**Background**

We sell 230 V servo amplifiers and ready-made cables online to small machine builders. They need a matching motor: a compact brushless AC servo motor with a keyed shaft, absolute position feedback and a connector for each of the two cables. It ships singly by parcel. Broken connectors and cables that leave the wrong way would be our dearest returns.

**Goals**

- 0.9 N m at standstill, 2.8 N m peak, 7000 rpm, 390 W at full speed.
- 280 N radial load at the middle of the shaft end at low speed, 120 N at full speed.
- Multi-turn position known at switch-on.
- Each cable can leave forwards, outwards or rearwards, set by hand.
- A broken connector can be replaced without disturbing the position setting.
- Survives a 1 m drop in its carton.
- Factory cost of at most €210 at 8000 motors a year.

**Constraints**

- Mounting face: 55 mm square, pilot 40 j6 by 2.5 mm, four M5 screws on a 63 mm circle, driven from the motor's side with 10 mm washers.
- Shaft end: 9 j6 by 20 mm, key 3 x 3 x 14 mm.
- At most 175 mm behind the mounting face whichever way the cables leave, plugs not counted. At most 110 mm high with cables plugged in. At most 1.8 kg.
- Cables: M23 quick-lock, 9-way power and 17-way signal. The amplifier reads sine/cosine with RS-485 data and a temperature switch.
- Indoors to 40 °C, with coolant spray: IP66 with plugs mated. Phase order to IEC 60034-8.
- Axes that must hold without power are outside this brief.
- The maker is a motor firm with winding, machining, grinding, heat-treatment, welding and paint shops. It buys castings of every kind, forgings, extrusions, pressings, mouldings, powder-metal parts, circuit boards and catalogue parts.

---

**Fitting the torque into a 55 mm square**

The flange fixes my radial room. Inside it I can have a stator about 48 mm across with a 28 mm bore, and I start with a 50 mm stack. A rotor of 27 x 50 mm has a volume of 28.6 cm³, so 0.9 N m asks for a gap shear of 0.9 / (2 x 28.6e-6) = 16 kPa, which is moderate. Ferrite magnets would be cheaper, but with about a third of the field they need a stack near 150 mm. The rest of the motor takes 101 mm, so that comes to about 250 mm against the 175 allowed. I use neodymium.

I choose twelve teeth with one coil each, and eight poles. A distributed winding has to cross over its neighbours at the ends. These coils reach only 5.6 mm beyond the iron, and a needle can wind them in place. Each has 47 turns of 0.4 mm wire, and four in series give 188 turns a phase. With an effective gap field estimated at 0.83 T, the constant is 3 x 188 x 0.83 x 0.050 x 0.0135 = 0.32 N m per ampere, peak value. So 0.9 N m needs 2.8 A, and the 2.8 N m peak about 9 A, for which I allow 10 A as the iron begins to saturate. At 7000 rpm (733 rad/s) the back voltage is 0.32 x 733 x √(2/3), just over 190 V, which leaves the amplifier some margin below 230 V.

The price decides the sheet. At full speed the field alternates at 467 Hz, where 0.35 mm sheet would about halve the eddy loss. It would also mean 143 sheets a motor instead of 100, in a dearer grade. I take 0.5 mm M400-50A and accept less torque at speed: 390 W at 7000 rpm needs only 0.53 N m.

The magnets sit in two rows on two sintered steel cores. Twelve slots and eight poles cog 24 times a turn, every 15 degrees, so I set the rows half of that apart, 7.5 degrees. A dog on each core enters a groove in the other and sets this angle without a fixture. A press fit drives the shaft: at a friction of 0.1, 2.8 N m over 50 mm of 14 mm seat needs only 1.8 MPa of pressure, and the fit's least interference, 0.005 mm, gives over 10. A 0.2 mm glass band holds the magnets. Each weighs 3.5 g and pulls outward with 23 N at full speed, which puts about 6 MPa in the band. Brass rings at both ends are drilled to balance the rotor.

**A shaft for 280 N and a dropped carton**

The bearing centres lie 18.5 and 103 mm behind the mounting face, and the load acts 10 mm in front of it. The front bearing therefore carries 280 x 113 / 84.5 = 374 N and the rear one 94 N. The worst bending stress is about 50 MPa, at the 11.6 mm grinding run-out by the front bearing. Even tripled by a notch, there or at the circlip groove, it stays under the 280 MPa or so that C45 steel endures in rotating bending. At 120 N and full speed the front 6001 sees 160 N. With a 5.1 kN rating and the 35 N preload that is over 60,000 hours of fatigue life, so grease will set the real limit.

The front bearing is bonded in the flange between a shoulder and a circlip, and the shaft is held to it by a collar and a second circlip. A knock on the shaft end goes into the flange and not into the encoder. The rear bearing floats, under a wave washer of about 35 N.

**Body, heat and water**

A single cast pot would save a joint, but one degree of draft over a 95 mm bore leaves 1.7 mm a side to turn away at the deep end, into the porous core of the casting. I extrude the middle of the body in 6063 and bore it in one chucking. The flange, rear housing and cover have bosses and pockets that would cost much milling, and 8000 a year pays for their dies, so they are die-cast in A380 and machined only where they must fit.

The housing is heated to 180 °C and shrunk on the stator with 0.08 mm of interference. Epoxy then fills the winding, to carry heat and keep the wires still. Milled reliefs in the four front corners give the M5 screws, their washers and a key room, and leave 2.4 mm of wall over the stator.

Spigots with O-rings close both ends of the housing. The rear housing's screws are driven from inside the encoder room, outside the spigot's O-ring, so each has a small O-ring of its own. The shaft seal has a PTFE lip, because its track runs dry at 4.4 m/s.

**Encoder and connectors**

A bought 36 mm multi-turn encoder, good for 9000 rpm, is screwed into the shaft's tail. Fixing its body rigidly would make its bearings fight the motor's run-out and heat growth. I hold it by a 0.3 mm steel plate, stiff in rotation and soft along the shaft.

Straight sockets would leave 55 mm above the body for socket, plug and cable bend, which is too little. I buy angled M23 sockets that swivel through 180 degrees, held by friction. Their axes are 28.2 mm apart and their backs have a radius of 13.8 mm, so they pass each other with 0.6 mm to spare.

A ring-shaped circuit board joins the twelve coils in star and carries the phase header. The winding's thermostat, which opens at 150 °C, has a header of its own, clear of the board's copper. The leads have 35 mm of slack, so both plugs latch by hand before the rear housing closes. The earth wire ends under a screw in the rear housing. Each socket is screwed on from outside. To change one, its pins are taken out of the insert, and the encoder stays untouched.

**Closing it up**

The stator is wound, shrunk into the housing and potted round a mandrel. The rotor is balanced, pressed into the flange's bearing and guided in from the front. The rear housing, with sockets and leads fitted, is plugged in, pushed over the rear bearing and screwed down. Then the encoder goes on, is aligned with the poles and clamped, and the cover closes. Service inside starts at the cover.

**Against the brief**

- Standstill and peak torque, 7000 rpm, 390 W: to be tested. The winding loses about 40 W cold at standstill torque (3 x 2² x 3.3 Ω) and 60 W at 150 °C. Even if they were as hot as the winding, the sides' 0.033 m² would shed only about 44 W of that (12 W/m²K, 110 K), so the mounting plate that takes the rest must be worked out and specified. The continuous rating at 40 °C is the first test.
- Radial load: met for shaft strength at 280 N and for bearing fatigue at 120 N. Grease life is to be tested.
- Position at switch-on, sine/cosine and RS-485 data, temperature switch: met by the encoder and thermostat.
- Cable directions: met, 180 degrees each, for plugs up to 28 mm across, since the sockets' axes are only 28.2 mm apart; the buyer must confirm theirs.
- Connector replacement: not met until the order for the sockets specifies inserts whose pins can be drawn out, which it doesn't yet. Its screws can be reached only with the elbow swung to 45 and then 135 degrees.
- Drop in the carton: to be tested, once the carton and its padding are designed.
- Mounting face, M5 access, shaft end and M23 cables: met, with 55 mm square, pilot 40 j6 x 2.5, 63 mm circle, shaft 9 j6 x 20 and key 3 x 3 x 14. A 10 mm washer has only 0.06 mm to spare in its relief, so it needs its play on the screw to take up the tolerances.
- Length: met, 151 mm to the cover and 158 mm with a socket turned rearwards.
- Height: met, 96 mm over the elbows. The plugs' axis lies at 81.4 mm, so an M23 plug stays below 110.
- Mass: met, 1.6 kg.
- IP66: to be tested.
- Phase order: met, U, V, W turn the shaft clockwise seen from its end.
- Cost: not costed; quotes must show the €210 before release. The 0.5 mm sheet, die castings, sintered cores and one insulator mould for both ends serve it.

I accept some weak spots. A potted stator can't be rewound, and a bonded front bearing is hard to change. Removing the encoder loses its alignment. Around the stator the housing wall is only 2.4 mm at the corner reliefs and 2.7 mm under the side grooves, where the shrink stress gathers, so its grip after repeated heating needs testing. This one stays open: the tolerances leave as little as 0.005 mm of interference cold, and 80 K of warming takes 0.04 mm, so the stack's diameter needs a closer tolerance first.

design.py (build123d, millimetres) builds the pieces and their assembly, and ends with product, the parts list, where each made piece names the folder of its shop programs. Its other words: bodies: what moves as one, the first standing still; joins: how the copies of a body hold; joints: a tree, each at 0 in the pose drawn; holds_by: the pair that keeps a setting, or hand, or load; cables: drawn only; order: each copy with the way it comes from, and how far; show: about six seconds of the product at work; stands: false if it is held, hung or bolted down; mounted: what a wall, door or bench holds; in_place: wound, tied or threaded where it sits; carries: the load of its use; yearly: how many are made in a year; spec: the ratings, loads, sizes and flows of such a product; drives: what moves each axis; tools: tool points with their payload; tolerances: datums, sizes and fits that matter, by piece. Part 1 of 3:

FILE: design.py
"""AC servo motor, 55 mm frame, 0.9 N m, 7000 rpm, 230 V, with absolute encoder and two swivelling M23 sockets."""
import math
from functools import cache

from build123d import *


# Pieces on the motor's axis have z along it, rearward, and y up. A station (_AT) is a distance behind the mounting face.
FRAME, FRAME_R = 55, 4.5
HALF = FRAME / 2
STOCK = 0.5  # machining stock on the die castings
CAST_R = 0.8  # inside corners of the die castings
LEAD = 0.5  # lead-in of bores and spigots
BREAK = 0.3
SLIP = 0.05  # play of a spigot in its bore
PITCH = {2: 0.4, 2.5: 0.45, 3: 0.5}
CLEAR = {2: 2.4, 2.5: 2.9, 3: 3.4}
DOWEL_D, DOWEL_L, DOWEL_IN, DOWEL_HOLE_D, DOWEL_HOLE = 2, 6, 3.5, 2.2, 3.5  # clock flange and rear housing, which their spigots centre
CORD, GLAND_W, GLAND_DEEP, GLAND_AT = 1.5, 2, 1.15, 1.4  # O-rings and their grooves in the spigots
SPIGOT_L = 5

# Front flange: servo mounting face with four M5 on a 63 circle and a 40 j6 pilot
FLANGE_T, FLANGE_DRAFT = 9, 1.6
PILOT_D, PILOT_H = 40, 2.5
MOUNT_PCD, MOUNT_D = 63, 5.8
TIE_PCD, TIE_ANGLE, TIE_SINK_D, TIE_SINK = 54, 30, 6, 3.2
FRONT_DOWEL_AT = (28.3, 60)  # radius and angle
SEAL_D, SEAL_AT, SEAL_W, SEAL_RING_D, SEAL_LIP_D = 24, 8, 4.5, 16.4, 15.2
SEAL_PRESS = 0.2  # the seal's rubber case in its recess
SEAT_PLAY = 0.02  # both outer rings slip into H7 seats: the front one is bonded there, the rear one floats
WEB_D = 22  # between seal and bearing
FRONT_BEARING, FRONT_BEARING_AT = (12, 28, 8, 17.1), 14.5  # 6001-2RS C3: bore, outside, width, inner ring
BORE_CLIP_T, BORE_GROOVE_D, BORE_GROOVE_W = 1.2, 29.4, 1.3  # DIN 472 28 x 1.2
BORE_CLIP, SHAFT_CLIP = (4.8, 2.9, 2, 5.4), (3.3, 1.8, 1.7, 3.3)  # circlips: lug, width, plier hole, gap
HUB_D, HUB_END = 33, 26
POCKET_D, POCKET_FLOOR = 41, 3.5
SAVER_AT, SAVER_W, SAVER_FLOOR, SAVER_END = 25, 2.1, 4, 10  # cored slots in the back, ending so many degrees from each screw
OUT_DRAFT, IN_DRAFT, BORE_DRAFT = 1.5, 3, 2.5  # short cast walls

# Stator housing
HOUSING_L = 95
GROOVE_AT, GROOVE_W, GROOVE_FLOOR, GROOVE_DEEP, GROOVE_R = 9, 5.5, 2.7, 2, 0.5
RELIEF_AT, RELIEF_R, RELIEF_L, RELIEF_END_R = 16.5, 7.5, 41, 1  # clear an ISO 4762 M5 mounting screw with its ISO 7089 washer
FRONT_BORE, END_BORE, END_BORE_AT, STATOR_BORE, RAW_BORE = 46, 47, 20, 48, 45
RECESS_D, RECESS_AT, RECESS_W = 49.6, 87, 9  # keys the potting, and leaves 1.6 of it round the terminals
STATOR_PIN_AT, STATOR_PIN_L, STATOR_PIN_SINK, STATOR_PIN_HOLE_D = 81, 4, 0.3, 1.98  # a dowel under the top label clocks the stator
TIE_TAP, TIE_DRILL = 8, 9.5
REAR_SCREW = (21.3, 16.4)
REAR_DOWEL = (22.8, -22.8)

# Rear housing
REAR_AT, REAR_L, REAR_DRAFT = FLANGE_T + HOUSING_L, 32.5, 0.9
REAR_TOP_R, REAR_BOTTOM_R, PAD_STOCK = 2, 5, 0.8
ROOM_W, ROOM_H, ROOM_DRAFT, ROOM_R, SHELF = 49, 47, 1.8, 2, 3.5  # encoder room and its floor
COVER_SCREW, COVER_BOSS_D = 22.8, 7
SPOT_D, SPOT_DEEP = 6, 0.3  # seats of the housing screws
SCREW_RING, SCREW_GLAND_D, SCREW_GLAND_DEEP = (2.8, 1), 5.2, 0.8  # O-rings, stretched over these screws, seal their holes and keep them captive
TROUGH_D, TROUGH_FLOOR, REAR_HUB_D, REAR_HUB_END, REAR_HUB_BORE = 42, -2, 27, 6, 16
REAR_BEARING, REAR_BEARING_AT = (10, 22, 6, 13.8), 100  # 6900-2RS C3
WAVE_OD, WAVE_ID, WAVE_T, WAVE_H, WAVE_GAP = 22.5, 18.3, 0.4, 1.2, 14  # split by so many degrees; 1.75 high when free: preloads the bearings with 35 N
WAVE_GROOVE_D, WAVE_GROOVE_W = 22.8, 2.15  # the wave washer springs out into it and keeps the shim in
SHIM_ID, SHIM_T = 16, 0.3  # DIN 988, under the wave washer; its thickness is chosen to set the preload
REAR_SEAT_END = REAR_BEARING_AT + REAR_BEARING[2] + WAVE_H + SHIM_T - REAR_AT
WINDOW_AT, WINDOW_W, WINDOW_FROM, WINDOW_TO = 17.6, 7.7, 42, 121  # the plugs' way through the floor, with 1 mm round them
PLUG_ANGLE, SENSOR_ANGLE = 60, 110  # phase plug and thermostat's plug
POST_AT, POST_D, POST_TOP = 21.2, 6, 9.5  # carry the torque spring
EARTH_AT, EARTH_BOSS_D, EARTH_TOP = (15.5, -7.8), 8, 2
LOCK_WASHER = (3.1, 6.2, 0.8)  # DIN 127 B, under the earth screw: bore, outside, thickness
TERMINAL = (5.5, 0.6, 2.8, 10)  # earth terminal: eye, thickness, barrel, reach
LUG_W, LUG_EDGE, LUG_TOP = 13.4, 21.1, 26.2  # keeps the holes of the four inner socket screws blind
SMALL_TAP, SMALL_DRILL = 5.5, 6.3  # M2.5 for cover and torque spring
PAD_TAP, PAD_DRILL, WIRE_HOLE_D = 4.5, 5.25, 12  # under the sockets

# Encoder cover and its gasket
BODY_L = 151
GASKET_T, GASKET_BAND, GASKET_WEB, GASKET_HOLE_D, GASKET_PLAY = 2, 2.5, 3.1, 3, 0.1
LIP_W, LIP_H = 1.1, 1.5  # the cover's lip seats all round, and squeezes the gasket inside it by a quarter
COVER_AT = REAR_AT + REAR_L
COVER_L, COVER_R, COVER_EDGE_R, COVER_DRAFT = BODY_L - COVER_AT, 5.5, 1.2, 1.3
COVER_WALL, COVER_BACK, COVER_PILLAR_D, COVER_HOLE_D, COVER_SINK_D, COVER_SINK = 3.3, 2, 7.8, 3.4, 5.2, 3
TAB_AT, TAB_W, TAB_D, TAB_H, TAB_PLAY, COVER_RIB_W = 13, 2.3, 2.2, 1.7, 0.15, 3

# Stator: 12 slots, one coil of 47 turns on each tooth
STACK_AT, SHEET_T, SHEETS = 33, 0.5, 100
STACK_L = SHEET_T * SHEETS
STATOR_SHRINK = 0.08  # the housing is shrunk on at 180 C; half of this is left when the motor is hot
STATOR_D, GAP_D, SLOTS = STATOR_BORE + STATOR_SHRINK, 28, 12
TOOTH_W, SLOT_FRONT, SLOT_FLOOR, SLOT_R = 3.6, 15, 21.3, 0.5  # the floor is square to each tooth
LANE = 1.6  # slot mouth and gap between two coils, for a winding needle 1.2 thick; the wire fills 67% of the room beside it
CLOCK_ANGLE, CLOCK_W, CLOCK_DEEP = 90, 2.1, 1  # notch for the stator pin
PEG_AT, PEG_ANGLES, PEG_D, PEG_HOLE_D, PEG_L = 22.3, (0, 180, 270), 1.2, 1.3, 2  # three stacking holes take the insulators' pegs one way only
END_PLATE, END_CROWN, END_OD, END_ID, END_H, MOULD_DRAFT = 2.5, 0.6, 46.8, 28.2, 6, 0.6  # insulators: 2.5 from wire to iron, and a round crown on each tooth
GATE_NOTCH_W, GATE_NOTCH_DEEP = 2.6, 0.45  # the gate's stub lies in this notch, and passes the housing's shoulder
TIP_AT, TIP, TIP_H = 14.85, (1.2, 3.2), 5.6  # keep the coils off the bore
STAND_AT, STAND, STAND_H = 22.75, (1.1, 3.2), 9  # three stands carry the board
NOTCH_ANGLES, NOTCH_W, NOTCH_R, KEYTAB, KEYTAB_H = (15, 195, 285), 2, 0.5, (0.9, 1.7), 2.6  # their tabs clock it
LINER_T, WEDGE_T, WEDGE_W = 0.2, 0.25, 3.5
LINER_L = STACK_L + 2 * END_PLATE
COIL_IN, COIL_OUT, COIL_END, COIL_R = 15.5, SLOT_FLOOR - LINER_T, 2.5, 2.2
PAD_AT, PAD_ANGLE, PAD_HOLE_D = 22.35, 5, 1.1  # a terminal pin for each end of each coil
TERMINAL_PIN_D, TERMINAL_PIN_L, TERMINAL_IN, TERMINAL_PRESS, WRAP_H = 0.8, 8.4, 3, 0.01, 1.4
BOARD_OD, BOARD_ID, BOARD_T, NOTCH_AT = 47.4, 29, 1.6, 22.1
BOARD_AT = STACK_AT + STACK_L + STAND_H
THERMOSTAT, THERMOSTAT_ANGLE, LEAD_NOTCH, FOOT_H = (3.4, 8, 2.7), 150, (2.4, 5.6), 0.8  # its sleeved leads rise through a notch in the board
HEADER_AT, HEADER_H, HEADER_WALL, HEADER_PITCH, HEADER_PIN_D, HEADER_HOLE_D = 17.2, 4.6, 0.7, 3.5, 0.8, 1
PLUG_T, PLUG_H, PLUG_END, PLUG_KEY, PLUG_FLOOR = 4, 10, 1.6, (0.8, 2), 1  # passes the pad's wire hole
BARB_AT, BARB_H, BARB_W, BARB_OUT = 1.6, 1.2, 1.6, 0.35  # latch the plug in its header
PHASE_WAYS, SENSOR_WAYS, CRIMP_D, CRIMP_L, SOLDER_TAIL = 3, 2, 1.8, 6.5, 1  # contacts lie behind 1.1 of wall and 3.5 deep
POTTING_COVER = 1  # resin over end turns and terminals
PHASE_WIRE, SIGNAL_WIRE, COIL_WIRE, WIRE_BEND, SIGNAL_BEND = 1.5, 0.9, 0.4, 4.7, 3  # 0.5 mm2 and 0.14 mm2 in PTFE, enamelled copper

# Shaft and rotor
SHAFT_END_D, SHAFT_END_L, SHAFT_END_R = 9, 20, 0.4  # IEC 60072-1, 9 j6 x 20
KEY_W, KEY_L, KEY_DEEP, KEY_BACK = 3, 14, 1.8, 0.3  # DIN 6885 B 3 x 3
KEYWAY_W = KEY_W - 0.02  # P9: the key sits tight
CENTRE_D, CENTRE_TAP, CENTRE_DRILL = 4.2, 9, 11  # centre hole with M3
TIGHT = 0.005  # bearing seats k5: they take about 7 um of the C3 bearings' clearance (front 11 to 25, rear 8 to 23)
TRACK_D = 11.95  # the seal's track, 12 h11 to ISO 16589: it lies under the bearing's bore, which slips over it
SHAFT_CLIP_T, SHAFT_GROOVE_D, SHAFT_GROOVE_W = 1, 11.5, 1.1  # DIN 471 12 x 1
COLLAR_D, NECK_D, SHAFT_TAIL = 15.5, 12.5, 107
UNDERCUT_W, UNDERCUT_DEEP = 1.3, 0.2  # run-outs for the grinding wheel
TAIL_BORE_D, TAIL_BORE_L, TAIL_TAP, TAIL_DRILL, TAIL_PLAY = 6, 4, 11, 13, 0.01  # takes the encoder's shaft
CORE_D, CORE_BORE, CORE_PRESS, CORE_L, RIB_W, RIB_H = 22, 14, 0.035, STACK_L / 2, 1.5, 0.8  # the cores drive the shaft by a press fit H7/r6
POLES, MAGNET_T, MAGNET_ARC, SKEW, BAND_T = 8, 2.4, 36, 7.5, 0.2  # two magnet rows, skewed against cogging
DOG_W, DOG_H, DOG_DRAFT, DOG_PLAY = 3, 1.2, 10, 0.05  # each core's dog enters the other's groove and sets the skew
BALANCE_D, BALANCE_W = 26.8, 4  # a ring at each end is drilled to balance the rotor to G2.5 (0.9 g mm); a hole 3 x 3 takes 1.9 g mm
BALANCE_BORE = CORE_BORE - 0.02  # brass grows more than the shaft: reamed under size, the rings still grip at 140 C
CORE_SEAT_AT, CORE_SEAT_END = STACK_AT - BALANCE_W, STACK_AT + STACK_L + BALANCE_W + 1

# Encoder
SPRING_T, SPRING_LEG, SPRING_SLOT, SPRING_R, SPRING_BORE = 0.3, 1, 1, 0.4, 11
SPRING_LINK_AT, SPRING_SCREW_AT, POST_LINKS, FOOT_LINKS = 17, 14.2, 23, 24  # where the two pairs of links lie, and their spans
EAR_W, EAR_END, FOOT_LUG_W = 6, 23.4, 5.2
SPRING_AT = REAR_AT + POST_TOP
ENCODER_AT = SPRING_AT + SPRING_T
ENCODER_D, ENCODER_L, ENCODER_FOOT, ENCODER_SHAFT_D, ENCODER_CLAMP = 36, 32, 1, 9, 20
ENCODER_FOOT_D, ENCODER_TAP, ENCODER_KEY_D, ENCODER_PLAY = 5, 6, 6.5, 1
ENCODER_PLUG_ANGLE, ENCODER_PLUG_AT, ENCODER_PLUG, ENCODER_PLUG_IN = 135, 26, (6, 6.4, 3.4), 14.5

# M23 angled sockets with quick-lock thread M23 x 1; z = 0 on the rear housing's pad, mouth toward -y
SOCKET_X, SOCKET_AT, SWIVEL = 14.1, 117.5, 180
BASE, BASE_T, BASE_SCREWS, BASE_H = 25.7, 2.2, 19.8, 12.5
BLOCK_W, BLOCK_H, BLOCK_R, BARREL_D, BASE_RING_D = 13.6, 9.7, 1, 22.6, 24.6
BASE_PILOT, BASE_BORE, BASE_HOLE_D, BASE_RING_ID, JOURNAL_D, JOURNAL_AT, BEAD_H = 2, 10.4, 2.7, 15, 18, 5, 2
ELBOW_H, ELBOW_D, ELBOW_NECK_D, ELBOW_BACK, ELBOW_FRONT = 26.4, 24.8, 24.6, 13.8, 22.5
CROWN_W, CROWN_FRONT, CROWN_BACK, CROWN_R = 10.4, 12.4, 14.6, 1
FLUTES, FLUTE_END, FLUTE_DEEP, SHOULDER_BULGE = 6, 4, 0.2, 1.2
GRIP_AT, GRIP_R, GRIP_DEEP = 10, 7, 0.7
SEAM_RINGS, SEAM_W, SEAM_DEEP, ARROW_AT, ARROW_R = (14, 5.6), 0.3, 0.25, 14.5, 1.7
RIM_D, RIM_L = 25.8, 2.5
LID_SCREW_AT, LID_SCREW_D = 10.8, 6.2
ELBOW_BORE, NECK_BORE, SHELL_IN, PIN_TAIL = 19, 14, 3, 2
MOUTH, THREAD_D, SHELL_D, SHELL_BORE, THREAD_FROM = 40.5, 23, 21.4, 20.2, 27
POWER_THREAD_TO, FEEDBACK_THREAD_TO, THREAD_DEEP, LOCK_FLAT_W = 35, 39, 0.1, 4.5
POWER_CUP_D, POWER_FLOOR, INSERT_L = 17.6, 32, 10
KEYWAY_ANGLES, INSERT_KEYWAY, FLOOR_RIB_ANGLES, FLOOR_RIB_W, COLLAR_RING_D = (40, 140, 195, 305), (1.2, 2.4), (30, 90, 150, 200, 340), 0.5, 5.6
POWER_PINS, POWER_PIN_D = [(-6, -0.3), (-3, 5.6), (3, 5.6), (6, -0.3)], 2
POWER_SPARES, SPARE_D = [(0, 0), (0, -3.5), (0, -7), (-3.3, -5.7), (3.3, -5.7)], 1.6
FEEDBACK_FACE, FEEDBACK_D, SIGNAL_PIN_D, SIGNAL_PIN_L = 31, 16, 1, 6.5
OUTER_WAYS, INNER_WAYS = (11, 6.1, -90), (5, 3.1, 90)  # count, radius, angle of the first
OUTER_FITTED, INNER_FITTED = (0, 1, 2, 3, 4, 5, 7, 8), (3, 4)

# Labels: width, length, station of the middle, height of the middle above the axis
LABEL_T, LABEL_R = 0.1, 1.2
TOP_LABEL, SIDE_LABEL, CODE_LABEL = (35, 35, 71, 0), (27, 50, 78.5, 7.2), (18.5, 21.5, 124, -0.8)

BELOW = (Align.CENTER, Align.CENTER, Align.MIN)


def slope(degrees):
    return math.tan(math.radians(degrees))


def polar(radius, degrees):
    return radius * math.cos(math.radians(degrees)), radius * math.sin(math.radians(degrees))


def turned(x, y, degrees):
    return tuple(Vector(x, y).rotate(Axis.Z, degrees))[:2]


def corners(x, y):
    return [(x, y), (-x, y), (-x, -y), (x, -y)]


def half_section(points):
    """A closed outline of (r, z) or (r, z, corner radius), ready to revolve about z."""
    with BuildSketch(Plane.XZ) as section:
        Polygon(*[p[:2] for p in points], align=None)
        for r, z, radius in (p for p in points if len(p) == 3):
            fillet(section.vertices().sort_by_distance((r, z, 0))[0], radius)
    return section.sketch


def bore_section(d, start, end):
    return half_section([(0, start), (d / 2, start), (d / 2, end), (0, end)])


def ring_section(inner, outer, start, end):
    return half_section([(inner / 2, start), (outer / 2, start), (outer / 2, end), (inner / 2, end)])


def core_drill(size):
    return round(size - PITCH[size], 2)


@cache
def tapped(size, thread, drilled):
    """A blind tapped hole with the drill's point, from z = 0 down."""
    r = core_drill(size) / 2
    with BuildPart() as hole:
        revolve(half_section([(0, 0), (size / 2, 0), (size / 2, -thread), (r, -thread), (r, -drilled), (0, -drilled - r / slope(70))]))
    return hole.part


def spigot_lathe_cut(d, face, way):
    """What is turned off round a spigot that stands on a face: the face, the seat, the O-ring's groove and the lead-in."""
    r, z = d / 2, lambda along: face + way * along
    return half_section([(r, z(0)), (r, z(GLAND_AT)), (r - GLAND_DEEP, z(GLAND_AT)), (r - GLAND_DEEP, z(GLAND_AT + GLAND_W)), (r, z(GLAND_AT + GLAND_W)),
                         (r, z(SPIGOT_L - LEAD)), (r - LEAD, z(SPIGOT_L)), (r - LEAD, z(SPIGOT_L + 1)), (FRAME, z(SPIGOT_L + 1)), (FRAME, z(0))])


MOUNT_HOLES = [polar(MOUNT_PCD / 2, 45 + 90 * k) for k in range(4)]
TIE_SCREWS = [polar(TIE_PCD / 2, TIE_ANGLE + 90 * k) for k in range(4)]
FRONT_DOWEL = polar(*FRONT_DOWEL_AT)
REAR_SCREWS = corners(*REAR_SCREW)
COVER_SCREWS = corners(COVER_SCREW, COVER_SCREW)
POSTS = [(POST_AT, 0), (-POST_AT, 0)]
SOCKETS = [(SOCKET_X, SOCKET_AT - REAR_AT), (-SOCKET_X, SOCKET_AT - REAR_AT)]
PAD_SCREWS = [(x + dx, z + dz) for x, z in SOCKETS for dx, dz in corners(BASE_SCREWS / 2, BASE_SCREWS / 2)]
FRONT_BEARING_END = FRONT_BEARING_AT + FRONT_BEARING[2]
TOOTH_ANGLES = [k * 360 / SLOTS for k in range(SLOTS)]
HALF_PITCH = 180 / SLOTS
STACK_END = STACK_AT + STACK_L
BOARD_BACK = BOARD_AT + BOARD_T
PLUG_BACK = BOARD_BACK + PLUG_FLOOR + PLUG_H
COIL_HEAD = END_PLATE + END_CROWN + COIL_END
COIL_BACK = STACK_END + COIL_HEAD
TERMINAL_AT = STACK_END + END_H - TERMINAL_IN
FLIP = Rot(Y=180)


# ---------------------------------------------------------------- housings

def flange_casting():
    """The front flange as it leaves the die; the parting lies on the plate's back."""
    nose, back, rim, end = -PILOT_H - STOCK, FLANGE_T + STOCK, FLANGE_T + SPIGOT_L + STOCK, HUB_END + STOCK
    seal_floor, bearing_floor = SEAL_AT + SEAL_W - STOCK, FRONT_BEARING_AT + STOCK
    seal, bearing, web, spigot = SEAL_D / 2 - STOCK / 2, FRONT_BEARING[1] / 2 - STOCK / 2, WEB_D / 2 - STOCK / 2, FRONT_BORE / 2 + STOCK / 2
    with BuildPart() as casting:
        with BuildSketch(Plane.XY.offset(back)):
            RectangleRounded(FRAME, FRAME, FRAME_R)
        extrude(amount=-back - STOCK, taper=FLANGE_DRAFT)
        revolve(half_section([(0, nose), (PILOT_D / 2 + STOCK / 2, nose), (PILOT_D / 2 + STOCK, -STOCK, STOCK), (spigot + 1, -STOCK), (spigot + 1, back),
                              (spigot + SPIGOT_L * slope(OUT_DRAFT), back, STOCK), (spigot, rim), (POCKET_D / 2, rim), (POCKET_D / 2, end), (0, end)]))
        revolve(half_section([(HUB_D / 2, end), (HUB_D / 2 + (end - POCKET_FLOOR) * slope(OUT_DRAFT), POCKET_FLOOR, CAST_R),
                              (POCKET_D / 2 - (rim - POCKET_FLOOR) * slope(BORE_DRAFT), POCKET_FLOOR, CAST_R), (POCKET_D / 2, rim), (HALF, rim), (HALF, end)]), mode=Mode.SUBTRACT)
        revolve(half_section([(0, nose), (seal, nose), (seal - (seal_floor - nose) * slope(BORE_DRAFT), seal_floor, STOCK), (web - STOCK / 2, seal_floor), (web, bearing_floor),
                              (bearing - (end - bearing_floor) * slope(BORE_DRAFT), bearing_floor, CAST_R), (bearing, end), (0, end)]), mode=Mode.SUBTRACT)
        with BuildSketch(Plane.XY.offset(back)):
            with Locations(*MOUNT_HOLES):
                Circle((MOUNT_D - STOCK) / 2)
            with Locations(*TIE_SCREWS):
                Circle((CLEAR[3] - BREAK) / 2)
        extrude(amount=-back - STOCK, taper=OUT_DRAFT, mode=Mode.SUBTRACT)
        with BuildSketch(Plane.XY.offset(back)):
            for start in range(TIE_ANGLE, 360, 90):
                SlotArc(Edge.make_circle(SAVER_AT, start_angle=start + SAVER_END, end_angle=start + 90 - SAVER_END), SAVER_W)
        extrude(amount=SAVER_FLOOR - back, taper=IN_DRAFT, mode=Mode.SUBTRACT)
    return casting.part


def flange_bore():
    """Seal recess, web and bearing seat, from the pilot's face rearward."""
    seal, web, seat = SEAL_D / 2, WEB_D / 2, (FRONT_BEARING[1] + SEAT_PLAY) / 2
    return [(seal + BREAK, -PILOT_H), (seal, BREAK - PILOT_H), (seal, SEAL_AT + SEAL_W), (web, SEAL_AT + SEAL_W), (web, FRONT_BEARING_AT),
            (seat, FRONT_BEARING_AT), (seat, HUB_END - LEAD), (seat + LEAD, HUB_END)]


def make_front_flange():
    pilot, clip = PILOT_D / 2, FRONT_BEARING_END
    with BuildPart() as flange:
        add(flange_casting())
        revolve(half_section([(0, -PILOT_H), (pilot - BREAK, -PILOT_H), (pilot, BREAK - PILOT_H), (pilot, 0), (FRAME, 0), (FRAME, -FLANGE_T), (0, -FLANGE_T)]), mode=Mode.SUBTRACT)
        revolve(spigot_lathe_cut(FRONT_BORE - SLIP, FLANGE_T, 1), mode=Mode.SUBTRACT)
        revolve(ring_section(POCKET_D - 2, FRAME, FLANGE_T + SPIGOT_L, HUB_END), mode=Mode.SUBTRACT)
        split(bisect_by=Plane.XY.offset(HUB_END), keep=Keep.BOTTOM)
        revolve(half_section([(0, -PILOT_H), *flange_bore(), (0, HUB_END)]), mode=Mode.SUBTRACT)
        revolve(bore_section(BORE_GROOVE_D, clip, clip + BORE_GROOVE_W), mode=Mode.SUBTRACT)
        with Locations(*MOUNT_HOLES):
            Hole(MOUNT_D / 2)
        with Locations(*[Pos(x, y) * Rot(X=180) for x, y in TIE_SCREWS]):
            CounterBoreHole(CLEAR[3] / 2, TIE_SINK_D / 2, TIE_SINK)
        with Locations((*FRONT_DOWEL, FLANGE_T)):
            Hole(DOWEL_HOLE_D / 2, DOWEL_HOLE)
    return flange.part


def housing_profile():
    """The extrusion's outline: a square with two grooves each in its left and right sides."""
    side = [(HALF, -HALF, FRAME_R)]
    for y in (-GROOVE_AT, GROOVE_AT):
        side += [(HALF, y - GROOVE_W / 2, GROOVE_R), (HALF - GROOVE_DEEP, y - GROOVE_FLOOR / 2, GROOVE_R),
                 (HALF - GROOVE_DEEP, y + GROOVE_FLOOR / 2, GROOVE_R), (HALF, y + GROOVE_W / 2, GROOVE_R)]
    side.append((HALF, HALF, FRAME_R))
    outline = side + [(-x, -y, r) for x, y, r in side]
    with BuildSketch() as profile:
        Polygon(*[p[:2] for p in outline], align=None)
        for x, y, radius in outline:
            fillet(profile.vertices().sort_by_distance((x, y, 0))[0], radius)
    return profile.sketch


def housing_bore():
    """Seat of the flange's spigot, room for the front insulator, the stator's shoulder and its seat, with 20 degree lead-ins for the O-rings."""
    front, end, seat, lead = FRONT_BORE / 2, END_BORE / 2, STATOR_BORE / 2, BREAK / slope(20)
    return [(front + BREAK, 0), (front, lead), (front, END_BORE_AT - FLANGE_T), (end, END_BORE_AT - FLANGE_T), (end, STACK_AT - FLANGE_T),
            (seat, STACK_AT - FLANGE_T), (seat, HOUSING_L - lead), (seat + BREAK, HOUSING_L)]


def corner_relief():
    """Room for a mounting screw and its key."""
    with BuildPart() as relief:
        with BuildSketch():
            with Locations((RELIEF_AT + HALF / 2, RELIEF_AT + HALF / 2)):
                RectangleRounded(HALF, HALF, RELIEF_R)
        extrude(amount=RELIEF_L)
        fillet(relief.edges().group_by(Axis.Z)[-1], RELIEF_END_R)
    return relief.part


def make_stator_housing():
    with BuildPart() as housing:
        extrude(housing_profile(), amount=HOUSING_L)
        revolve(half_section([(0, 0), *housing_bore(), (0, HOUSING_L)]), mode=Mode.SUBTRACT)
        revolve(bore_section(RECESS_D, RECESS_AT - FLANGE_T, RECESS_AT + RECESS_W - FLANGE_T), mode=Mode.SUBTRACT)
        with PolarLocations(0, 4):
            add(corner_relief(), mode=Mode.SUBTRACT)
        with Locations(*[Pos(x, y) * Rot(X=180) for x, y in TIE_SCREWS], *[Pos(x, y, HOUSING_L) for x, y in REAR_SCREWS]):
            add(tapped(3, TIE_TAP, TIE_DRILL), mode=Mode.SUBTRACT)
        with Locations(Pos(*FRONT_DOWEL) * Rot(X=180), Pos(*REAR_DOWEL, HOUSING_L)):
            Hole(DOWEL_D / 2, DOWEL_IN)
        with Locations(Pos(0, HALF, STATOR_PIN_AT - FLANGE_T) * Rot(X=-90)):
            Hole(STATOR_PIN_HOLE_D / 2, STATOR_PIN_L)
    return housing.part


def encoder_room():
    """The rear housing's hollow: a square room between four corner bosses, and a round trough inside the spigot, with a window for the plugs."""
    hub_foot = REAR_HUB_D / 2 + (REAR_HUB_END - TROUGH_FLOOR) * slope(IN_DRAFT)
    with BuildPart() as room:
        with BuildSketch(Plane.XY.offset(REAR_L + STOCK)):
            Rectangle(ROOM_W, ROOM_H)
            with Locations(*COVER_SCREWS):
                Circle(COVER_BOSS_D / 2, mode=Mode.SUBTRACT)
            offset(amount=-ROOM_R)
            offset(amount=ROOM_R)
        extrude(amount=SHELF - REAR_L - STOCK, taper=ROOM_DRAFT)
        fillet(room.edges().group_by(Axis.Z)[0], CAST_R)
        revolve(half_section([(0, TROUGH_FLOOR), (TROUGH_D / 2 - (SHELF - TROUGH_FLOOR) * slope(IN_DRAFT), TROUGH_FLOOR, CAST_R), (TROUGH_D / 2, SHELF), (0, SHELF)]))
        revolve(half_section([(0, TROUGH_FLOOR - 1), (hub_foot + 1, TROUGH_FLOOR - 1), (hub_foot + 1, TROUGH_FLOOR), (hub_foot, TROUGH_FLOOR, CAST_R),
                              (REAR_HUB_D / 2, REAR_HUB_END), (0, REAR_HUB_END)]), mode=Mode.SUBTRACT)
        with BuildSketch(Plane.XY.offset(SHELF)):
            SlotArc(Edge.make_circle(WINDOW_AT, start_angle=WINDOW_FROM, end_angle=WINDOW_TO), WINDOW_W)
        extrude(amount=-SHELF - SPIGOT_L - STOCK, taper=IN_DRAFT)
        with BuildSketch(Plane.XY.offset(POST_TOP)):
            with PolarLocations(POST_AT + POST_D / 2, 2):
                SlotOverall(2 * POST_D, POST_D)
        extrude(amount=TROUGH_FLOOR - POST_TOP - 1, taper=-IN_DRAFT, mode=Mode.SUBTRACT)
        with BuildSketch(Plane.XY.offset(EARTH_TOP)):
            with Locations(EARTH_AT):
                Circle(EARTH_BOSS_D / 2)
        extrude(amount=TROUGH_FLOOR - EARTH_TOP - 1, taper=-IN_DRAFT, mode=Mode.SUBTRACT)
        with BuildSketch(Plane.XY.offset(LUG_TOP)):
            with Locations((0, ROOM_H / 2)):
                RectangleRounded(LUG_W, ROOM_H - 2 * LUG_EDGE, ROOM_R / 2)
        extrude(amount=-LUG_TOP - SPIGOT_L - 1, taper=-ROOM_DRAFT, mode=Mode.SUBTRACT)
    return room.part


def rear_casting():
    """The rear housing as it leaves the die; the parting lies on its back."""
    front, spigot, seat_end = -SPIGOT_L - STOCK, STATOR_BORE / 2 + STOCK / 2, REAR_SEAT_END - STOCK
    seat, passage = REAR_BEARING[1] / 2 - STOCK / 2, REAR_HUB_BORE / 2 - STOCK / 2
    with BuildPart() as casting:
        with BuildSketch(Plane.XY.offset(REAR_L), mode=Mode.PRIVATE) as back:
            with Locations((0, PAD_STOCK / 2)):
                Rectangle(FRAME, FRAME + PAD_STOCK)
            fillet(back.vertices().group_by(Axis.Y)[-1], REAR_TOP_R)
            fillet(back.vertices().group_by(Axis.Y)[0], REAR_BOTTOM_R)
        extrude(back.sketch, amount=-REAR_L - STOCK, taper=REAR_DRAFT)
        extrude(back.sketch, amount=STOCK, taper=REAR_DRAFT)
        revolve(half_section([(0, front), (spigot, front), (spigot + SPIGOT_L * slope(IN_DRAFT), -STOCK), (0, -STOCK)]))
        add(encoder_room(), mode=Mode.SUBTRACT)
        revolve(half_section([(0, front), (seat, front), (seat - (seat_end - front) * slope(IN_DRAFT), seat_end, CAST_R), (passage, seat_end),
                              (passage - STOCK / 2, REAR_HUB_END), (0, REAR_HUB_END)]), mode=Mode.SUBTRACT)
    return casting.part


def rear_bore():
    """Seat of the floating bearing, and the encoder shaft's passage."""
    seat = (REAR_BEARING[1] + SEAT_PLAY) / 2
    return [(seat + LEAD, -SPIGOT_L), (seat, LEAD - SPIGOT_L), (seat, REAR_SEAT_END), (REAR_HUB_BORE / 2, REAR_SEAT_END), (REAR_HUB_BORE / 2, REAR_HUB_END + 1)]


def make_rear_housing():
    pad = Plane(origin=(0, HALF, 0), z_dir=(0, 1, 0))
    with BuildPart() as rear:
        add(rear_casting())
        split(bisect_by=Plane.XY.offset(REAR_L), keep=Keep.BOTTOM)
        split(bisect_by=Plane.XY.offset(-SPIGOT_L), keep=Keep.TOP)
        split(bisect_by=pad, keep=Keep.BOTTOM)
        revolve(spigot_lathe_cut(STATOR_BORE - SLIP, 0, -1), mode=Mode.SUBTRACT)
        revolve(half_section([(0, -SPIGOT_L), *rear_bore(), (0, REAR_HUB_END + 1)]), mode=Mode.SUBTRACT)
        revolve(bore_section(WAVE_GROOVE_D, REAR_SEAT_END - WAVE_GROOVE_W, REAR_SEAT_END), mode=Mode.SUBTRACT)
        with Locations(*[(x, y, REAR_L) for x, y in REAR_SCREWS]):
            CounterBoreHole(CLEAR[3] / 2, SPOT_D / 2, REAR_L - SHELF + SPOT_DEEP, REAR_L)
        with Locations(*[(x, y, POST_TOP) for x, y in POSTS]):
            add(tapped(2.5, SMALL_TAP, SMALL_DRILL), mode=Mode.SUBTRACT)
        with Locations(*[(x, y, REAR_L) for x, y in COVER_SCREWS]):
            add(tapped(2.5, SMALL_TAP, SMALL_DRILL), mode=Mode.SUBTRACT)
        with Locations((*EARTH_AT, EARTH_TOP)):
            Hole(3 / 2, EARTH_TOP + SPIGOT_L)
        with Locations(*REAR_SCREWS):
            Cylinder(SCREW_GLAND_D / 2, SCREW_GLAND_DEEP, align=BELOW, mode=Mode.SUBTRACT)
        with Locations(Pos(*REAR_DOWEL) * Rot(X=180)):
            Hole(DOWEL_HOLE_D / 2, DOWEL_HOLE)
        with Locations(*[Pos(x, HALF, z) * Rot(X=-90) for x, z in SOCKETS]):
            Hole(WIRE_HOLE_D / 2, HALF - ROOM_H / 2 + 2)
        with Locations(*[Pos(x, HALF, z) * Rot(X=-90) for x, z in PAD_SCREWS]):
            add(tapped(2.5, PAD_TAP, PAD_DRILL), mode=Mode.SUBTRACT)
    return rear.part


def cover_room():
    """The cover's hollow, between four pillars and four ribs."""
    inner = FRAME - 2 * COVER_WALL
    with BuildPart() as room:
        with BuildSketch(Plane.XY.offset(LIP_H)):
            Rectangle(inner, inner)
            with Locations(*COVER_SCREWS):
                Circle(COVER_PILLAR_D / 2, mode=Mode.SUBTRACT)
            with Locations(*corners(TAB_AT, ROOM_H / 2)):
                RectangleRounded(COVER_RIB_W, 2 * (TAB_D + TAB_PLAY + CAST_R), CAST_R, mode=Mode.SUBTRACT)
            offset(amount=-ROOM_R)
            offset(amount=ROOM_R)
        extrude(amount=COVER_L - COVER_BACK - LIP_H, taper=IN_DRAFT)
        fillet(room.edges().group_by(Axis.Z)[-1], CAST_R)
    return room.part


def make_encoder_cover():
    with BuildPart() as cover:
        with BuildSketch():
            RectangleRounded(FRAME, FRAME, COVER_R)
        extrude(amount=COVER_L, taper=COVER_DRAFT)
        fillet(cover.edges().group_by(Axis.Z)[-1], COVER_EDGE_R)
        add(cover_room(), mode=Mode.SUBTRACT)
        with BuildSketch():
            RectangleRounded(FRAME - 2 * LIP_W, FRAME - 2 * LIP_W, COVER_R - LIP_W)
        extrude(amount=LIP_H, taper=IN_DRAFT, mode=Mode.SUBTRACT)  # the gasket's seat
        with BuildSketch(Plane.XY.offset(LIP_H)):
            with Locations(*corners(TAB_AT, ROOM_H / 2 - TAB_PLAY - TAB_D / 2)):
                RectangleRounded(TAB_W, TAB_D, CAST_R / 2)
        extrude(amount=-LIP_H - TAB_H, taper=IN_DRAFT)
        with BuildSketch(Plane.XY.offset(COVER_L)):
            with Locations(*COVER_SCREWS):
                Circle(COVER_SINK_D / 2)
        extrude(amount=-COVER_SINK, taper=IN_DRAFT, mode=Mode.SUBTRACT)
        with BuildSketch():
            with Locations(*COVER_SCREWS):
                Circle(COVER_HOLE_D / 2)
        extrude(amount=COVER_L - COVER_SINK, taper=OUT_DRAFT, mode=Mode.SUBTRACT)
    return cover.part


def gasket_outlines():
    """Outside and inside of the cover's gasket."""
    outer = FRAME - 2 * (LIP_W + GASKET_PLAY)
    with BuildSketch() as outside:
        RectangleRounded(outer, outer, COVER_R - LIP_W - GASKET_PLAY)
    with BuildSketch() as inside:
        Rectangle(outer - 2 * GASKET_BAND, outer - 2 * GASKET_BAND)
        with Locations(*COVER_SCREWS):
            Circle(GASKET_HOLE_D / 2 + GASKET_WEB, mode=Mode.SUBTRACT)
        fillet(inside.vertices(), CAST_R)
    return outside.sketch, inside.sketch


def make_cover_gasket():
    outside, inside = gasket_outlines()
    with BuildPart() as gasket:
        extrude(outside, amount=GASKET_T)
        extrude(inside, amount=GASKET_T, mode=Mode.SUBTRACT)
        with Locations(*COVER_SCREWS):
            Hole(GASKET_HOLE_D / 2)
    return gasket.part


def label(size):
    with BuildPart() as film:
        with BuildSketch():
            RectangleRounded(size[0], size[1], LABEL_R)
        extrude(amount=LABEL_T)
    return film.part


def make_top_label():
    return label(TOP_LABEL)


def make_side_label():
    return label(SIDE_LABEL)


def make_code_label():
    return label(CODE_LABEL)


# ---------------------------------------------------------------- stator

def slot_half_width(x, inset=0):
    """Of the slot that lies on the x axis, between parallel-sided teeth."""
    return x * slope(HALF_PITCH) - (TOOTH_W / 2 + inset) / math.cos(math.radians(HALF_PITCH))


def slot_corners(inset=0):
    """One slot on the x axis, without its mouth: front, back and the middle of its floor."""
    back = Vector(SLOT_FLOOR - inset, TOOTH_W / 2 + inset).rotate(Axis.Z, -HALF_PITCH)
    half = [(SLOT_FRONT + inset, -slot_half_width(SLOT_FRONT + inset, inset)), (back.X, back.Y)]
    return [*half, ((SLOT_FLOOR - inset) / math.cos(math.radians(HALF_PITCH)), 0), *[(x, -y) for x, y in half[::-1]]]


def slot_outline():
    """With its mouth, from inside the bore, as (x, y, corner radius)."""
    mouth = [(GAP_D / 2 - 1, -LANE / 2, 0), (SLOT_FRONT, -LANE / 2, 0)]
    return [*mouth, *[(x, y, SLOT_R) for x, y in slot_corners()], *[(x, -y, r) for x, y, r in mouth[::-1]]]


def stator_face(outer, inner):
    """Yoke and teeth; a tooth lies on the x axis."""
    with BuildSketch() as slot:
        Polygon(*[p[:2] for p in slot_outline()], align=None)
        fillet([slot.vertices().sort_by_distance((*p, 0))[0] for p in slot_corners()], SLOT_R)
    with BuildSketch() as face:
        Circle(outer / 2)
        Circle(inner / 2, mode=Mode.SUBTRACT)
        with PolarLocations(0, SLOTS, HALF_PITCH):
            add(slot.sketch, mode=Mode.SUBTRACT)
    return face.sketch


def clock_notch(play=0):
    with BuildSketch() as notch:
        with Locations(Rot(Z=CLOCK_ANGLE) * Pos(STATOR_D / 2, 0)):
            RectangleRounded(2 * CLOCK_DEEP, CLOCK_W + play, BREAK)
    return notch.sketch


PEGS = [polar(PEG_AT, a) for a in PEG_ANGLES]
COIL_PADS = [(polar(PAD_AT, a + PAD_ANGLE), polar(PAD_AT, a - PAD_ANGLE)) for a in TOOTH_ANGLES]  # start and end of each coil
TERMINALS = [p for pair in COIL_PADS for p in pair]


def make_stator_lamination():
    with BuildPart() as sheet:
        extrude(stator_face(STATOR_D, GAP_D), amount=SHEET_T)
        extrude(clock_notch(), amount=SHEET_T, mode=Mode.SUBTRACT)
        with Locations(*PEGS):
            Hole(PEG_HOLE_D / 2)
    return sheet.part


def tooth_end():
    """On the x axis: the round crown that the wire is bent over, and the tip that keeps it off the bore."""
    with BuildPart() as end:
        with BuildSketch(Plane.YZ.offset(TIP_AT)):
            with Locations((0, END_PLATE)):
                RectangleRounded(TOOTH_W, 2 * END_CROWN, END_CROWN - 0.05)
        extrude(amount=SLOT_FLOOR + BREAK - TIP_AT)
        with BuildSketch(Plane.XY.offset(END_PLATE)):
            with Locations((TIP_AT, 0)):
                RectangleRounded(*TIP, BREAK)
        extrude(amount=TIP_H - END_PLATE, taper=MOULD_DRAFT)
    return end.part


@cache
def make_end_insulator():
    with BuildPart() as insulator:
        with BuildSketch(Plane.XY.offset(END_PLATE)):
            Circle(END_OD / 2)
        extrude(amount=END_H - END_PLATE, taper=MOULD_DRAFT)  # outer wall
        with BuildSketch(Plane.XY.offset(END_PLATE)) as inside:
            RegularPolygon(SLOT_FLOOR, SLOTS, major_radius=False, rotation=HALF_PITCH)
            fillet(inside.vertices(), SLOT_R)
        extrude(amount=END_H - END_PLATE, taper=-MOULD_DRAFT, mode=Mode.SUBTRACT)
        extrude(stator_face(END_OD, END_ID), amount=END_PLATE)
        with PolarLocations(0, SLOTS):
            add(tooth_end())
        for size, start, height in ((STAND, END_H, STAND_H - END_H), (KEYTAB, STAND_H, KEYTAB_H)):
            with BuildSketch(Plane.XY.offset(start)):
                with Locations(*[Rot(Z=a) * Pos(STAND_AT, 0) for a in NOTCH_ANGLES]):
                    RectangleRounded(*size, BREAK)
            extrude(amount=height, taper=MOULD_DRAFT)
        with BuildSketch():
            with Locations(*PEGS):
                Circle(PEG_D / 2)
        extrude(amount=-PEG_L, taper=IN_DRAFT)
        extrude(clock_notch(BREAK), amount=END_H, taper=-MOULD_DRAFT, mode=Mode.SUBTRACT)
        with BuildSketch():
            with Locations((0, -END_OD / 2)):
                RectangleRounded(GATE_NOTCH_W, 2 * GATE_NOTCH_DEEP, BREAK)
        extrude(amount=END_H, taper=-MOULD_DRAFT, mode=Mode.SUBTRACT)
        with Locations(*[(x, y, END_H) for x, y in TERMINALS]):
            Hole((TERMINAL_PIN_D - TERMINAL_PRESS) / 2, TERMINAL_IN)
    return insulator.part


def make_terminal_pin():
    return contact(TERMINAL_PIN_D, TERMINAL_PIN_L)  # the fine barbs on its shank are left out


def make_slot_liner():
    with BuildPart() as liner:
        with BuildSketch():
            for inset, mode in ((0, Mode.ADD), (LINER_T, Mode.SUBTRACT)):
                with BuildSketch(mode=mode) as side:
                    Polygon(*slot_corners(inset), align=None)
                    fillet(side.vertices(), SLOT_R - inset)
            with Locations((SLOT_FRONT, 0)):
                Rectangle(1, LANE, mode=Mode.SUBTRACT)  # the winding needle's way
        extrude(amount=LINER_L)
    return liner.part


def make_slot_wedge():
    """Slid in behind the liner's lips after winding: it covers the tooth tips and shuts the mouth."""
    with BuildPart() as wedge:
        with Locations((SLOT_FRONT + LINER_T + WEDGE_T / 2, 0)):
            Box(WEDGE_T, WEDGE_W, LINER_L, align=BELOW)
    return wedge.part


@cache
def coil_outside():
    """Round the tooth on the x axis; z = 0 is the middle of the stack."""
    with BuildPart() as coil:
        for x in (COIL_IN, COIL_OUT):
            with BuildSketch(Plane.YZ.offset(x)):
                RectangleRounded(2 * x * slope(HALF_PITCH) - LANE / math.cos(math.radians(HALF_PITCH)), LINER_L + 2 * (END_CROWN + COIL_END), COIL_R)
        loft()
    return coil.part


def make_coil():
    with BuildPart() as coil:
        add(coil_outside())
        with BuildSketch(Plane.YZ):
            RectangleRounded(TOOTH_W + 2 * LINER_T, LINER_L + 2 * END_CROWN, END_CROWN)
        extrude(amount=HALF, mode=Mode.SUBTRACT)
        chamfer(coil.faces().sort_by(Axis.X)[-1].inner_wires()[0].edges(), LINER_T)
    return coil.part


def header_pins(ways, angle=0):
    return [turned(HEADER_AT, ((ways - 1) / 2 - k) * HEADER_PITCH, angle) for k in range(ways)]


# Facing the shaft end, the pins and coils of U, V and W follow clockwise, and so the shaft turns in that phase order (IEC 60034-8)
PHASE_PINS, SENSOR_PINS = header_pins(PHASE_WAYS, PLUG_ANGLE)[::-1], header_pins(SENSOR_WAYS, SENSOR_ANGLE)


def make_connection_board():
    notch_end = HEADER_AT + LEAD_NOTCH[0] / 2
    with BuildPart() as board:
        with BuildSketch():
            Circle(BOARD_OD / 2)
            Circle(BOARD_ID / 2, mode=Mode.SUBTRACT)
            with Locations(*[Rot(Z=a) * Pos(NOTCH_AT + NOTCH_W, 0) for a in NOTCH_ANGLES]):
                RectangleRounded(2 * NOTCH_W, NOTCH_W, NOTCH_R, mode=Mode.SUBTRACT)
            RectangleRounded(notch_end, LEAD_NOTCH[1], NOTCH_R, rotation=SENSOR_ANGLE, align=(Align.MIN, Align.CENTER), mode=Mode.SUBTRACT)
        extrude(amount=BOARD_T)
        with Locations(*TERMINALS):
            Hole(PAD_HOLE_D / 2)
        with Locations(*PHASE_PINS):
            Hole(HEADER_HOLE_D / 2)
    return board.part


def plug_length(ways):
    return (ways - 1) * HEADER_PITCH + 2 * PLUG_END


def plug_face(ways):
    """On the x axis; a rib keys it."""
    with BuildSketch() as face:
        with Locations((HEADER_AT, 0)):
            Rectangle(PLUG_T, plug_length(ways))
        with Locations((HEADER_AT + PLUG_T / 2, 0)):
            Rectangle(*PLUG_KEY)
    return face.sketch


def header_outside(ways):
    """z = 0 on the board's back."""
    with BuildPart() as body:
        with Locations((HEADER_AT, 0)):
            Box(PLUG_T + 2 * HEADER_WALL, plug_length(ways) + 2 * HEADER_WALL, HEADER_H, align=BELOW)
    return body.part


def header(ways):
    with BuildPart() as body:
        add(header_outside(ways))
        extrude(Pos(Z=PLUG_FLOOR) * plug_face(ways), amount=PLUG_H, mode=Mode.SUBTRACT)
        with Locations((HEADER_AT, 0, PLUG_FLOOR + BARB_AT)):
            Box(BARB_W + BREAK, FRAME, BARB_H, align=BELOW, mode=Mode.SUBTRACT)  # windows for the plug's barbs
        with Locations(*header_pins(ways)):
            Hole(HEADER_PIN_D / 2)
    return body.part


def make_phase_header():
    return header(PHASE_WAYS)


def sensor_foot():
    with BuildPart() as foot:
        with BuildSketch():
            with Locations((HEADER_AT, 0)):
                RectangleRounded(LEAD_NOTCH[0] - 2 * SLIP, LEAD_NOTCH[1] - 2 * SLIP, NOTCH_R)
        extrude(amount=-FOOT_H)
    return foot.part


def make_sensor_header():
    """Crimped to the thermostat's leads; its foot sits in the board's notch, 2.5 or more from all copper."""
    with BuildPart() as body:
        add(header(SENSOR_WAYS))
        add(sensor_foot())
        with Locations(*header_pins(SENSOR_WAYS)):
            Cylinder(SIGNAL_WIRE / 2 + SLIP, FOOT_H, align=(Align.CENTER, Align.CENTER, Align.MAX), mode=Mode.SUBTRACT)
    return body.part


def make_phase_header_pin():
    return contact(HEADER_PIN_D, SOLDER_TAIL + BOARD_T + HEADER_H)


def make_sensor_header_pin():
    return contact(HEADER_PIN_D, HEADER_H)


def make_plug(ways):
    end, catch = plug_length(ways) / 2, BARB_AT + BARB_H
    with BuildPart() as plug:
        extrude(plug_face(ways), amount=PLUG_H)
        with BuildSketch(Plane.YZ.offset(HEADER_AT)):
            Polygon((-end, BARB_AT), (end, BARB_AT), (end + BARB_OUT, catch), (-end - BARB_OUT, catch), align=None)
        extrude(amount=BARB_W / 2, both=True)
        with Locations(*header_pins(ways)):
            Hole(CRIMP_D / 2)
    return plug.part


def make_crimp_contact():
    return ring(HEADER_PIN_D, CRIMP_D, CRIMP_L)


def make_thermostat():
    with BuildPart() as switch:
        Box(*THERMOSTAT, align=BELOW)
        fillet(switch.edges().filter_by(Axis.Z), 1)
    return switch.part


THERMOSTAT_AT = COIL_IN + THERMOSTAT[0] / 2
LEAD_AT = COIL_BACK + SIGNAL_WIRE
THERMOSTAT_LEADS = [[(*turned(THERMOSTAT_AT + way * SIGNAL_WIRE, -THERMOSTAT[1] / 2, THERMOSTAT_ANGLE), LEAD_AT), (*pin, LEAD_AT), (*pin, BOARD_BACK)]
                    for way, pin in zip((1, -1), SENSOR_PINS)]
COIL_TAILS = [[(*polar(COIL_OUT - 2 * COIL_WIRE, a + way * PAD_ANGLE), COIL_BACK), (*polar(PAD_AT - TERMINAL_PIN_D / 2, a + way * PAD_ANGLE), STACK_END + END_H + WRAP_H)]
              for a in TOOTH_ANGLES for way in (1, -1)]


def wire_room(points, d):
    """What a wire takes up in the resin."""
    with BuildPart() as room:
        with BuildLine() as way:
            FilletPolyline(*points, radius=SIGNAL_BEND) if len(points) > 2 else Line(*points)
        with BuildSketch(Plane(way.line @ 0, z_dir=way.line % 0)):
            Circle(d / 2 + SLIP)
        sweep()
    return room.part

def make_potting():
    """Cast under vacuum in the housing, round a mandrel in the bore: over both winding heads, terminals and board, and between the coils; z is the station."""
    front, back, bore, seat = STACK_AT - END_PLATE, STACK_END + END_PLATE, GAP_D / 2, STATOR_BORE / 2  # the films in slot mouths and round the insulators' plates are left out
    top, lane_from = TERMINAL_AT + TERMINAL_PIN_L + POTTING_COVER, SLOT_FRONT + LINER_T + WEDGE_T
    with BuildPart() as resin:
        revolve(ring_section(GAP_D, END_BORE, STACK_AT - COIL_HEAD - POTTING_COVER, front))
        revolve(half_section([(bore, back), (seat, back), (seat, RECESS_AT), (RECESS_D / 2, RECESS_AT), (RECESS_D / 2, top), (bore, top)]))
        with BuildSketch(Plane.XY.offset(front)):
            with PolarLocations((lane_from + SLOT_FLOOR) / 2, SLOTS, HALF_PITCH):
                Rectangle(SLOT_FLOOR - lane_from, LANE)
        extrude(amount=LINER_L)
        with Locations(Pos(Z=STACK_AT) * FLIP, Pos(Z=STACK_END)):
            add(make_end_insulator(), mode=Mode.SUBTRACT)
        with Locations(*[Pos(Z=STACK_AT + STACK_L / 2) * Rot(Z=a) for a in TOOTH_ANGLES]):
            add(coil_outside(), mode=Mode.SUBTRACT)
        with Locations(Pos(Z=BOARD_AT)):
            add(make_connection_board(), mode=Mode.SUBTRACT)
        with Locations(*[(x, y, TERMINAL_AT) for x, y in TERMINALS]):
            Cylinder(PAD_HOLE_D / 2, TERMINAL_PIN_L, align=BELOW, mode=Mode.SUBTRACT)  # pins with their solder
        with Locations(*[(x, y, BOARD_AT - SOLDER_TAIL) for x, y in PHASE_PINS]):
            Cylinder(HEADER_HOLE_D / 2, SOLDER_TAIL + BOARD_T, align=BELOW, mode=Mode.SUBTRACT)
        with Locations(Pos(Z=BOARD_BACK) * Rot(Z=PLUG_ANGLE)):
            add(header_outside(PHASE_WAYS), mode=Mode.SUBTRACT)
        with Locations(Pos(Z=BOARD_BACK) * Rot(Z=SENSOR_ANGLE)):
            add([header_outside(SENSOR_WAYS), sensor_foot()], mode=Mode.SUBTRACT)
        with Locations(Rot(Z=THERMOSTAT_ANGLE) * Pos(THERMOSTAT_AT, 0, COIL_BACK)):
            add(make_thermostat(), mode=Mode.SUBTRACT)
        add([wire_room(lead, SIGNAL_WIRE) for lead in THERMOSTAT_LEADS] + [wire_room(tail, COIL_WIRE) for tail in COIL_TAILS], mode=Mode.SUBTRACT)
    return max(resin.solids(), key=lambda solid: solid.volume)


# ---------------------------------------------------------------- rotor

TRACK_END = SEAL_AT + SEAL_W - LEAD
SHAFT_SEATS = [(TRACK_D, 0, TRACK_END), (FRONT_BEARING[0] + TIGHT, TRACK_END, FRONT_BEARING_END), (CORE_BORE + CORE_PRESS, CORE_SEAT_AT, CORE_SEAT_END),
               (REAR_BEARING[0] + TIGHT, REAR_BEARING_AT, SHAFT_TAIL)]  # ground: diameter, from, to
SHAFT_GROOVES = [(SHAFT_GROOVE_D, FRONT_BEARING_AT - SHAFT_GROOVE_W, SHAFT_GROOVE_W),
                 (FRONT_BEARING[0] - 2 * UNDERCUT_DEEP, FRONT_BEARING_END - UNDERCUT_W, UNDERCUT_W),
                 (CORE_BORE - 2 * UNDERCUT_DEEP, CORE_SEAT_AT, UNDERCUT_W), (REAR_BEARING[0] - 2 * UNDERCUT_DEEP, REAR_BEARING_AT, UNDERCUT_W)]  # diameter, from, width
KEYWAY_END = KEY_BACK + KEY_L + KEY_W / 2 - SHAFT_END_L  # its end is round


def shaft_outline(stock=0):
    """(r, z) from the tip to the tail; stock lies on the ground seats."""
    end, collar, neck = SHAFT_END_D / 2 + stock, COLLAR_D / 2, NECK_D / 2
    track, front, core, rear = (d / 2 + stock for d, _, _ in SHAFT_SEATS)
    lead = LEAD / slope(30)
    return [(end - BREAK, -SHAFT_END_L), (end, BREAK - SHAFT_END_L), (end, 0, SHAFT_END_R), (track - LEAD, 0), (track, lead), (track, TRACK_END), (front, TRACK_END + LEAD),
            (front, FRONT_BEARING_END), (collar, FRONT_BEARING_END), (collar, CORE_SEAT_AT), (core, CORE_SEAT_AT), (core, CORE_SEAT_END - lead), (core - LEAD, CORE_SEAT_END),
            (neck, CORE_SEAT_END), (neck, REAR_BEARING_AT), (rear, REAR_BEARING_AT), (rear, SHAFT_TAIL - LEAD), (rear - LEAD, SHAFT_TAIL)]


def make_shaft():
    tip, mouth, tail = -SHAFT_END_L, CENTRE_D / 2, TAIL_BORE_D / 2
    with BuildPart() as shaft:
        revolve(half_section([(0, tip), *shaft_outline(), (0, SHAFT_TAIL)]))
        for d, start, width in SHAFT_GROOVES:
            revolve(ring_section(d, COLLAR_D, start, start + width), mode=Mode.SUBTRACT)
        revolve(half_section([(0, tip), (mouth, tip), (0, tip + mouth / slope(30))]), mode=Mode.SUBTRACT)  # 60 degree centre
        with Locations(Pos(Z=tip) * Rot(X=180)):
            add(tapped(3, CENTRE_TAP, CENTRE_DRILL), mode=Mode.SUBTRACT)
        revolve(half_section([(0, SHAFT_TAIL), (tail + LEAD, SHAFT_TAIL), (tail, SHAFT_TAIL - LEAD / slope(30)), (tail, SHAFT_TAIL - TAIL_BORE_L), (0, SHAFT_TAIL - TAIL_BORE_L)]), mode=Mode.SUBTRACT)
        with Locations((0, 0, SHAFT_TAIL)):
            add(tapped(3, TAIL_TAP, TAIL_DRILL), mode=Mode.SUBTRACT)
        with BuildSketch(Plane(origin=(0, SHAFT_END_D / 2 - KEY_DEEP, tip), x_dir=(0, 0, 1), z_dir=(0, 1, 0))):
            SlotOverall(2 * (KEYWAY_END - tip), KEYWAY_W)
        extrude(amount=KEY_W, mode=Mode.SUBTRACT)
    return shaft.part


def make_key():
    with BuildPart() as key:
        Box(KEY_W, KEY_W, KEY_L, align=BELOW)
        chamfer(key.edges().filter_by(Axis.Z), 0.2)
    return key.part


def rotor_core_face():
    """A round core with a rib between each two magnets."""
    with BuildSketch() as face:
        Circle(CORE_D / 2)
        with PolarLocations(CORE_D / 2, POLES, 180 / POLES):
            RectangleRounded(2 * RIB_H, RIB_W, BREAK)
    return face.sketch


def core_dog(width, height, way):
    """A radial bar with sloping flanks on the core's inner end: way 1 stands out of it, way -1 lies opposite and sinks in."""
    tip = width / 2 - height * slope(DOG_DRAFT)
    with BuildPart() as dog:
        with BuildSketch(Plane.YZ.rotated((0, 0, way * 90 + SKEW / 2))):
            Polygon((-width / 2, CORE_L), (width / 2, CORE_L), (tip, CORE_L + way * height), (-tip, CORE_L + way * height), align=None)
        extrude(amount=CORE_D)
        Cylinder(CORE_D / 2, 2 * CORE_L, align=BELOW, mode=Mode.INTERSECT)
    return dog.part


def make_rotor_core(stock=0):
    """The second core is turned end for end; stock lies in the bore."""
    bore, mouth, top = CORE_BORE / 2, CORE_BORE / 2 + BREAK, CORE_L + DOG_H
    flats = [(bore - stock, BREAK), (bore - stock, CORE_L - BREAK)] if stock else []
    with BuildPart() as core:
        extrude(rotor_core_face(), amount=CORE_L)
        add(core_dog(DOG_W, DOG_H, 1))
        add(core_dog(DOG_W + DOG_PLAY, DOG_H + 0.2, -1), mode=Mode.SUBTRACT)
        revolve(half_section([(0, 0), (mouth, 0), (bore, BREAK), *flats, (bore, CORE_L - BREAK), (mouth, CORE_L), (mouth + DOG_H * slope(DOG_DRAFT), top), (0, top)]), mode=Mode.SUBTRACT)
    return core.part


def make_balance_ring():
    bore, r = BALANCE_BORE / 2, BALANCE_D / 2  # the balancing holes differ from rotor to rotor and are left out
    with BuildPart() as balance:
        revolve(half_section([(bore + BREAK, 0), (r - BREAK, 0), (r, BREAK), (r, BALANCE_W - BREAK), (r - BREAK, BALANCE_W), (bore + BREAK, BALANCE_W), (bore, BALANCE_W - BREAK), (bore, BREAK)]))
    return balance.part


def make_magnet():
    with BuildPart() as magnet:
        revolve(ring_section(CORE_D, CORE_D + 2 * MAGNET_T, 0, CORE_L), revolution_arc=MAGNET_ARC)
    return magnet.part


def ring(inner, outer, height):
    with BuildPart() as part:
        revolve(ring_section(inner, outer, 0, height))
    return part.part


def make_rotor_band():
    return ring(CORE_D + 2 * MAGNET_T, CORE_D + 2 * (MAGNET_T + BAND_T), STACK_L)


# ---------------------------------------------------------------- encoder

SPRING_SCREWS = [(0, SPRING_SCREW_AT), (0, -SPRING_SCREW_AT)]
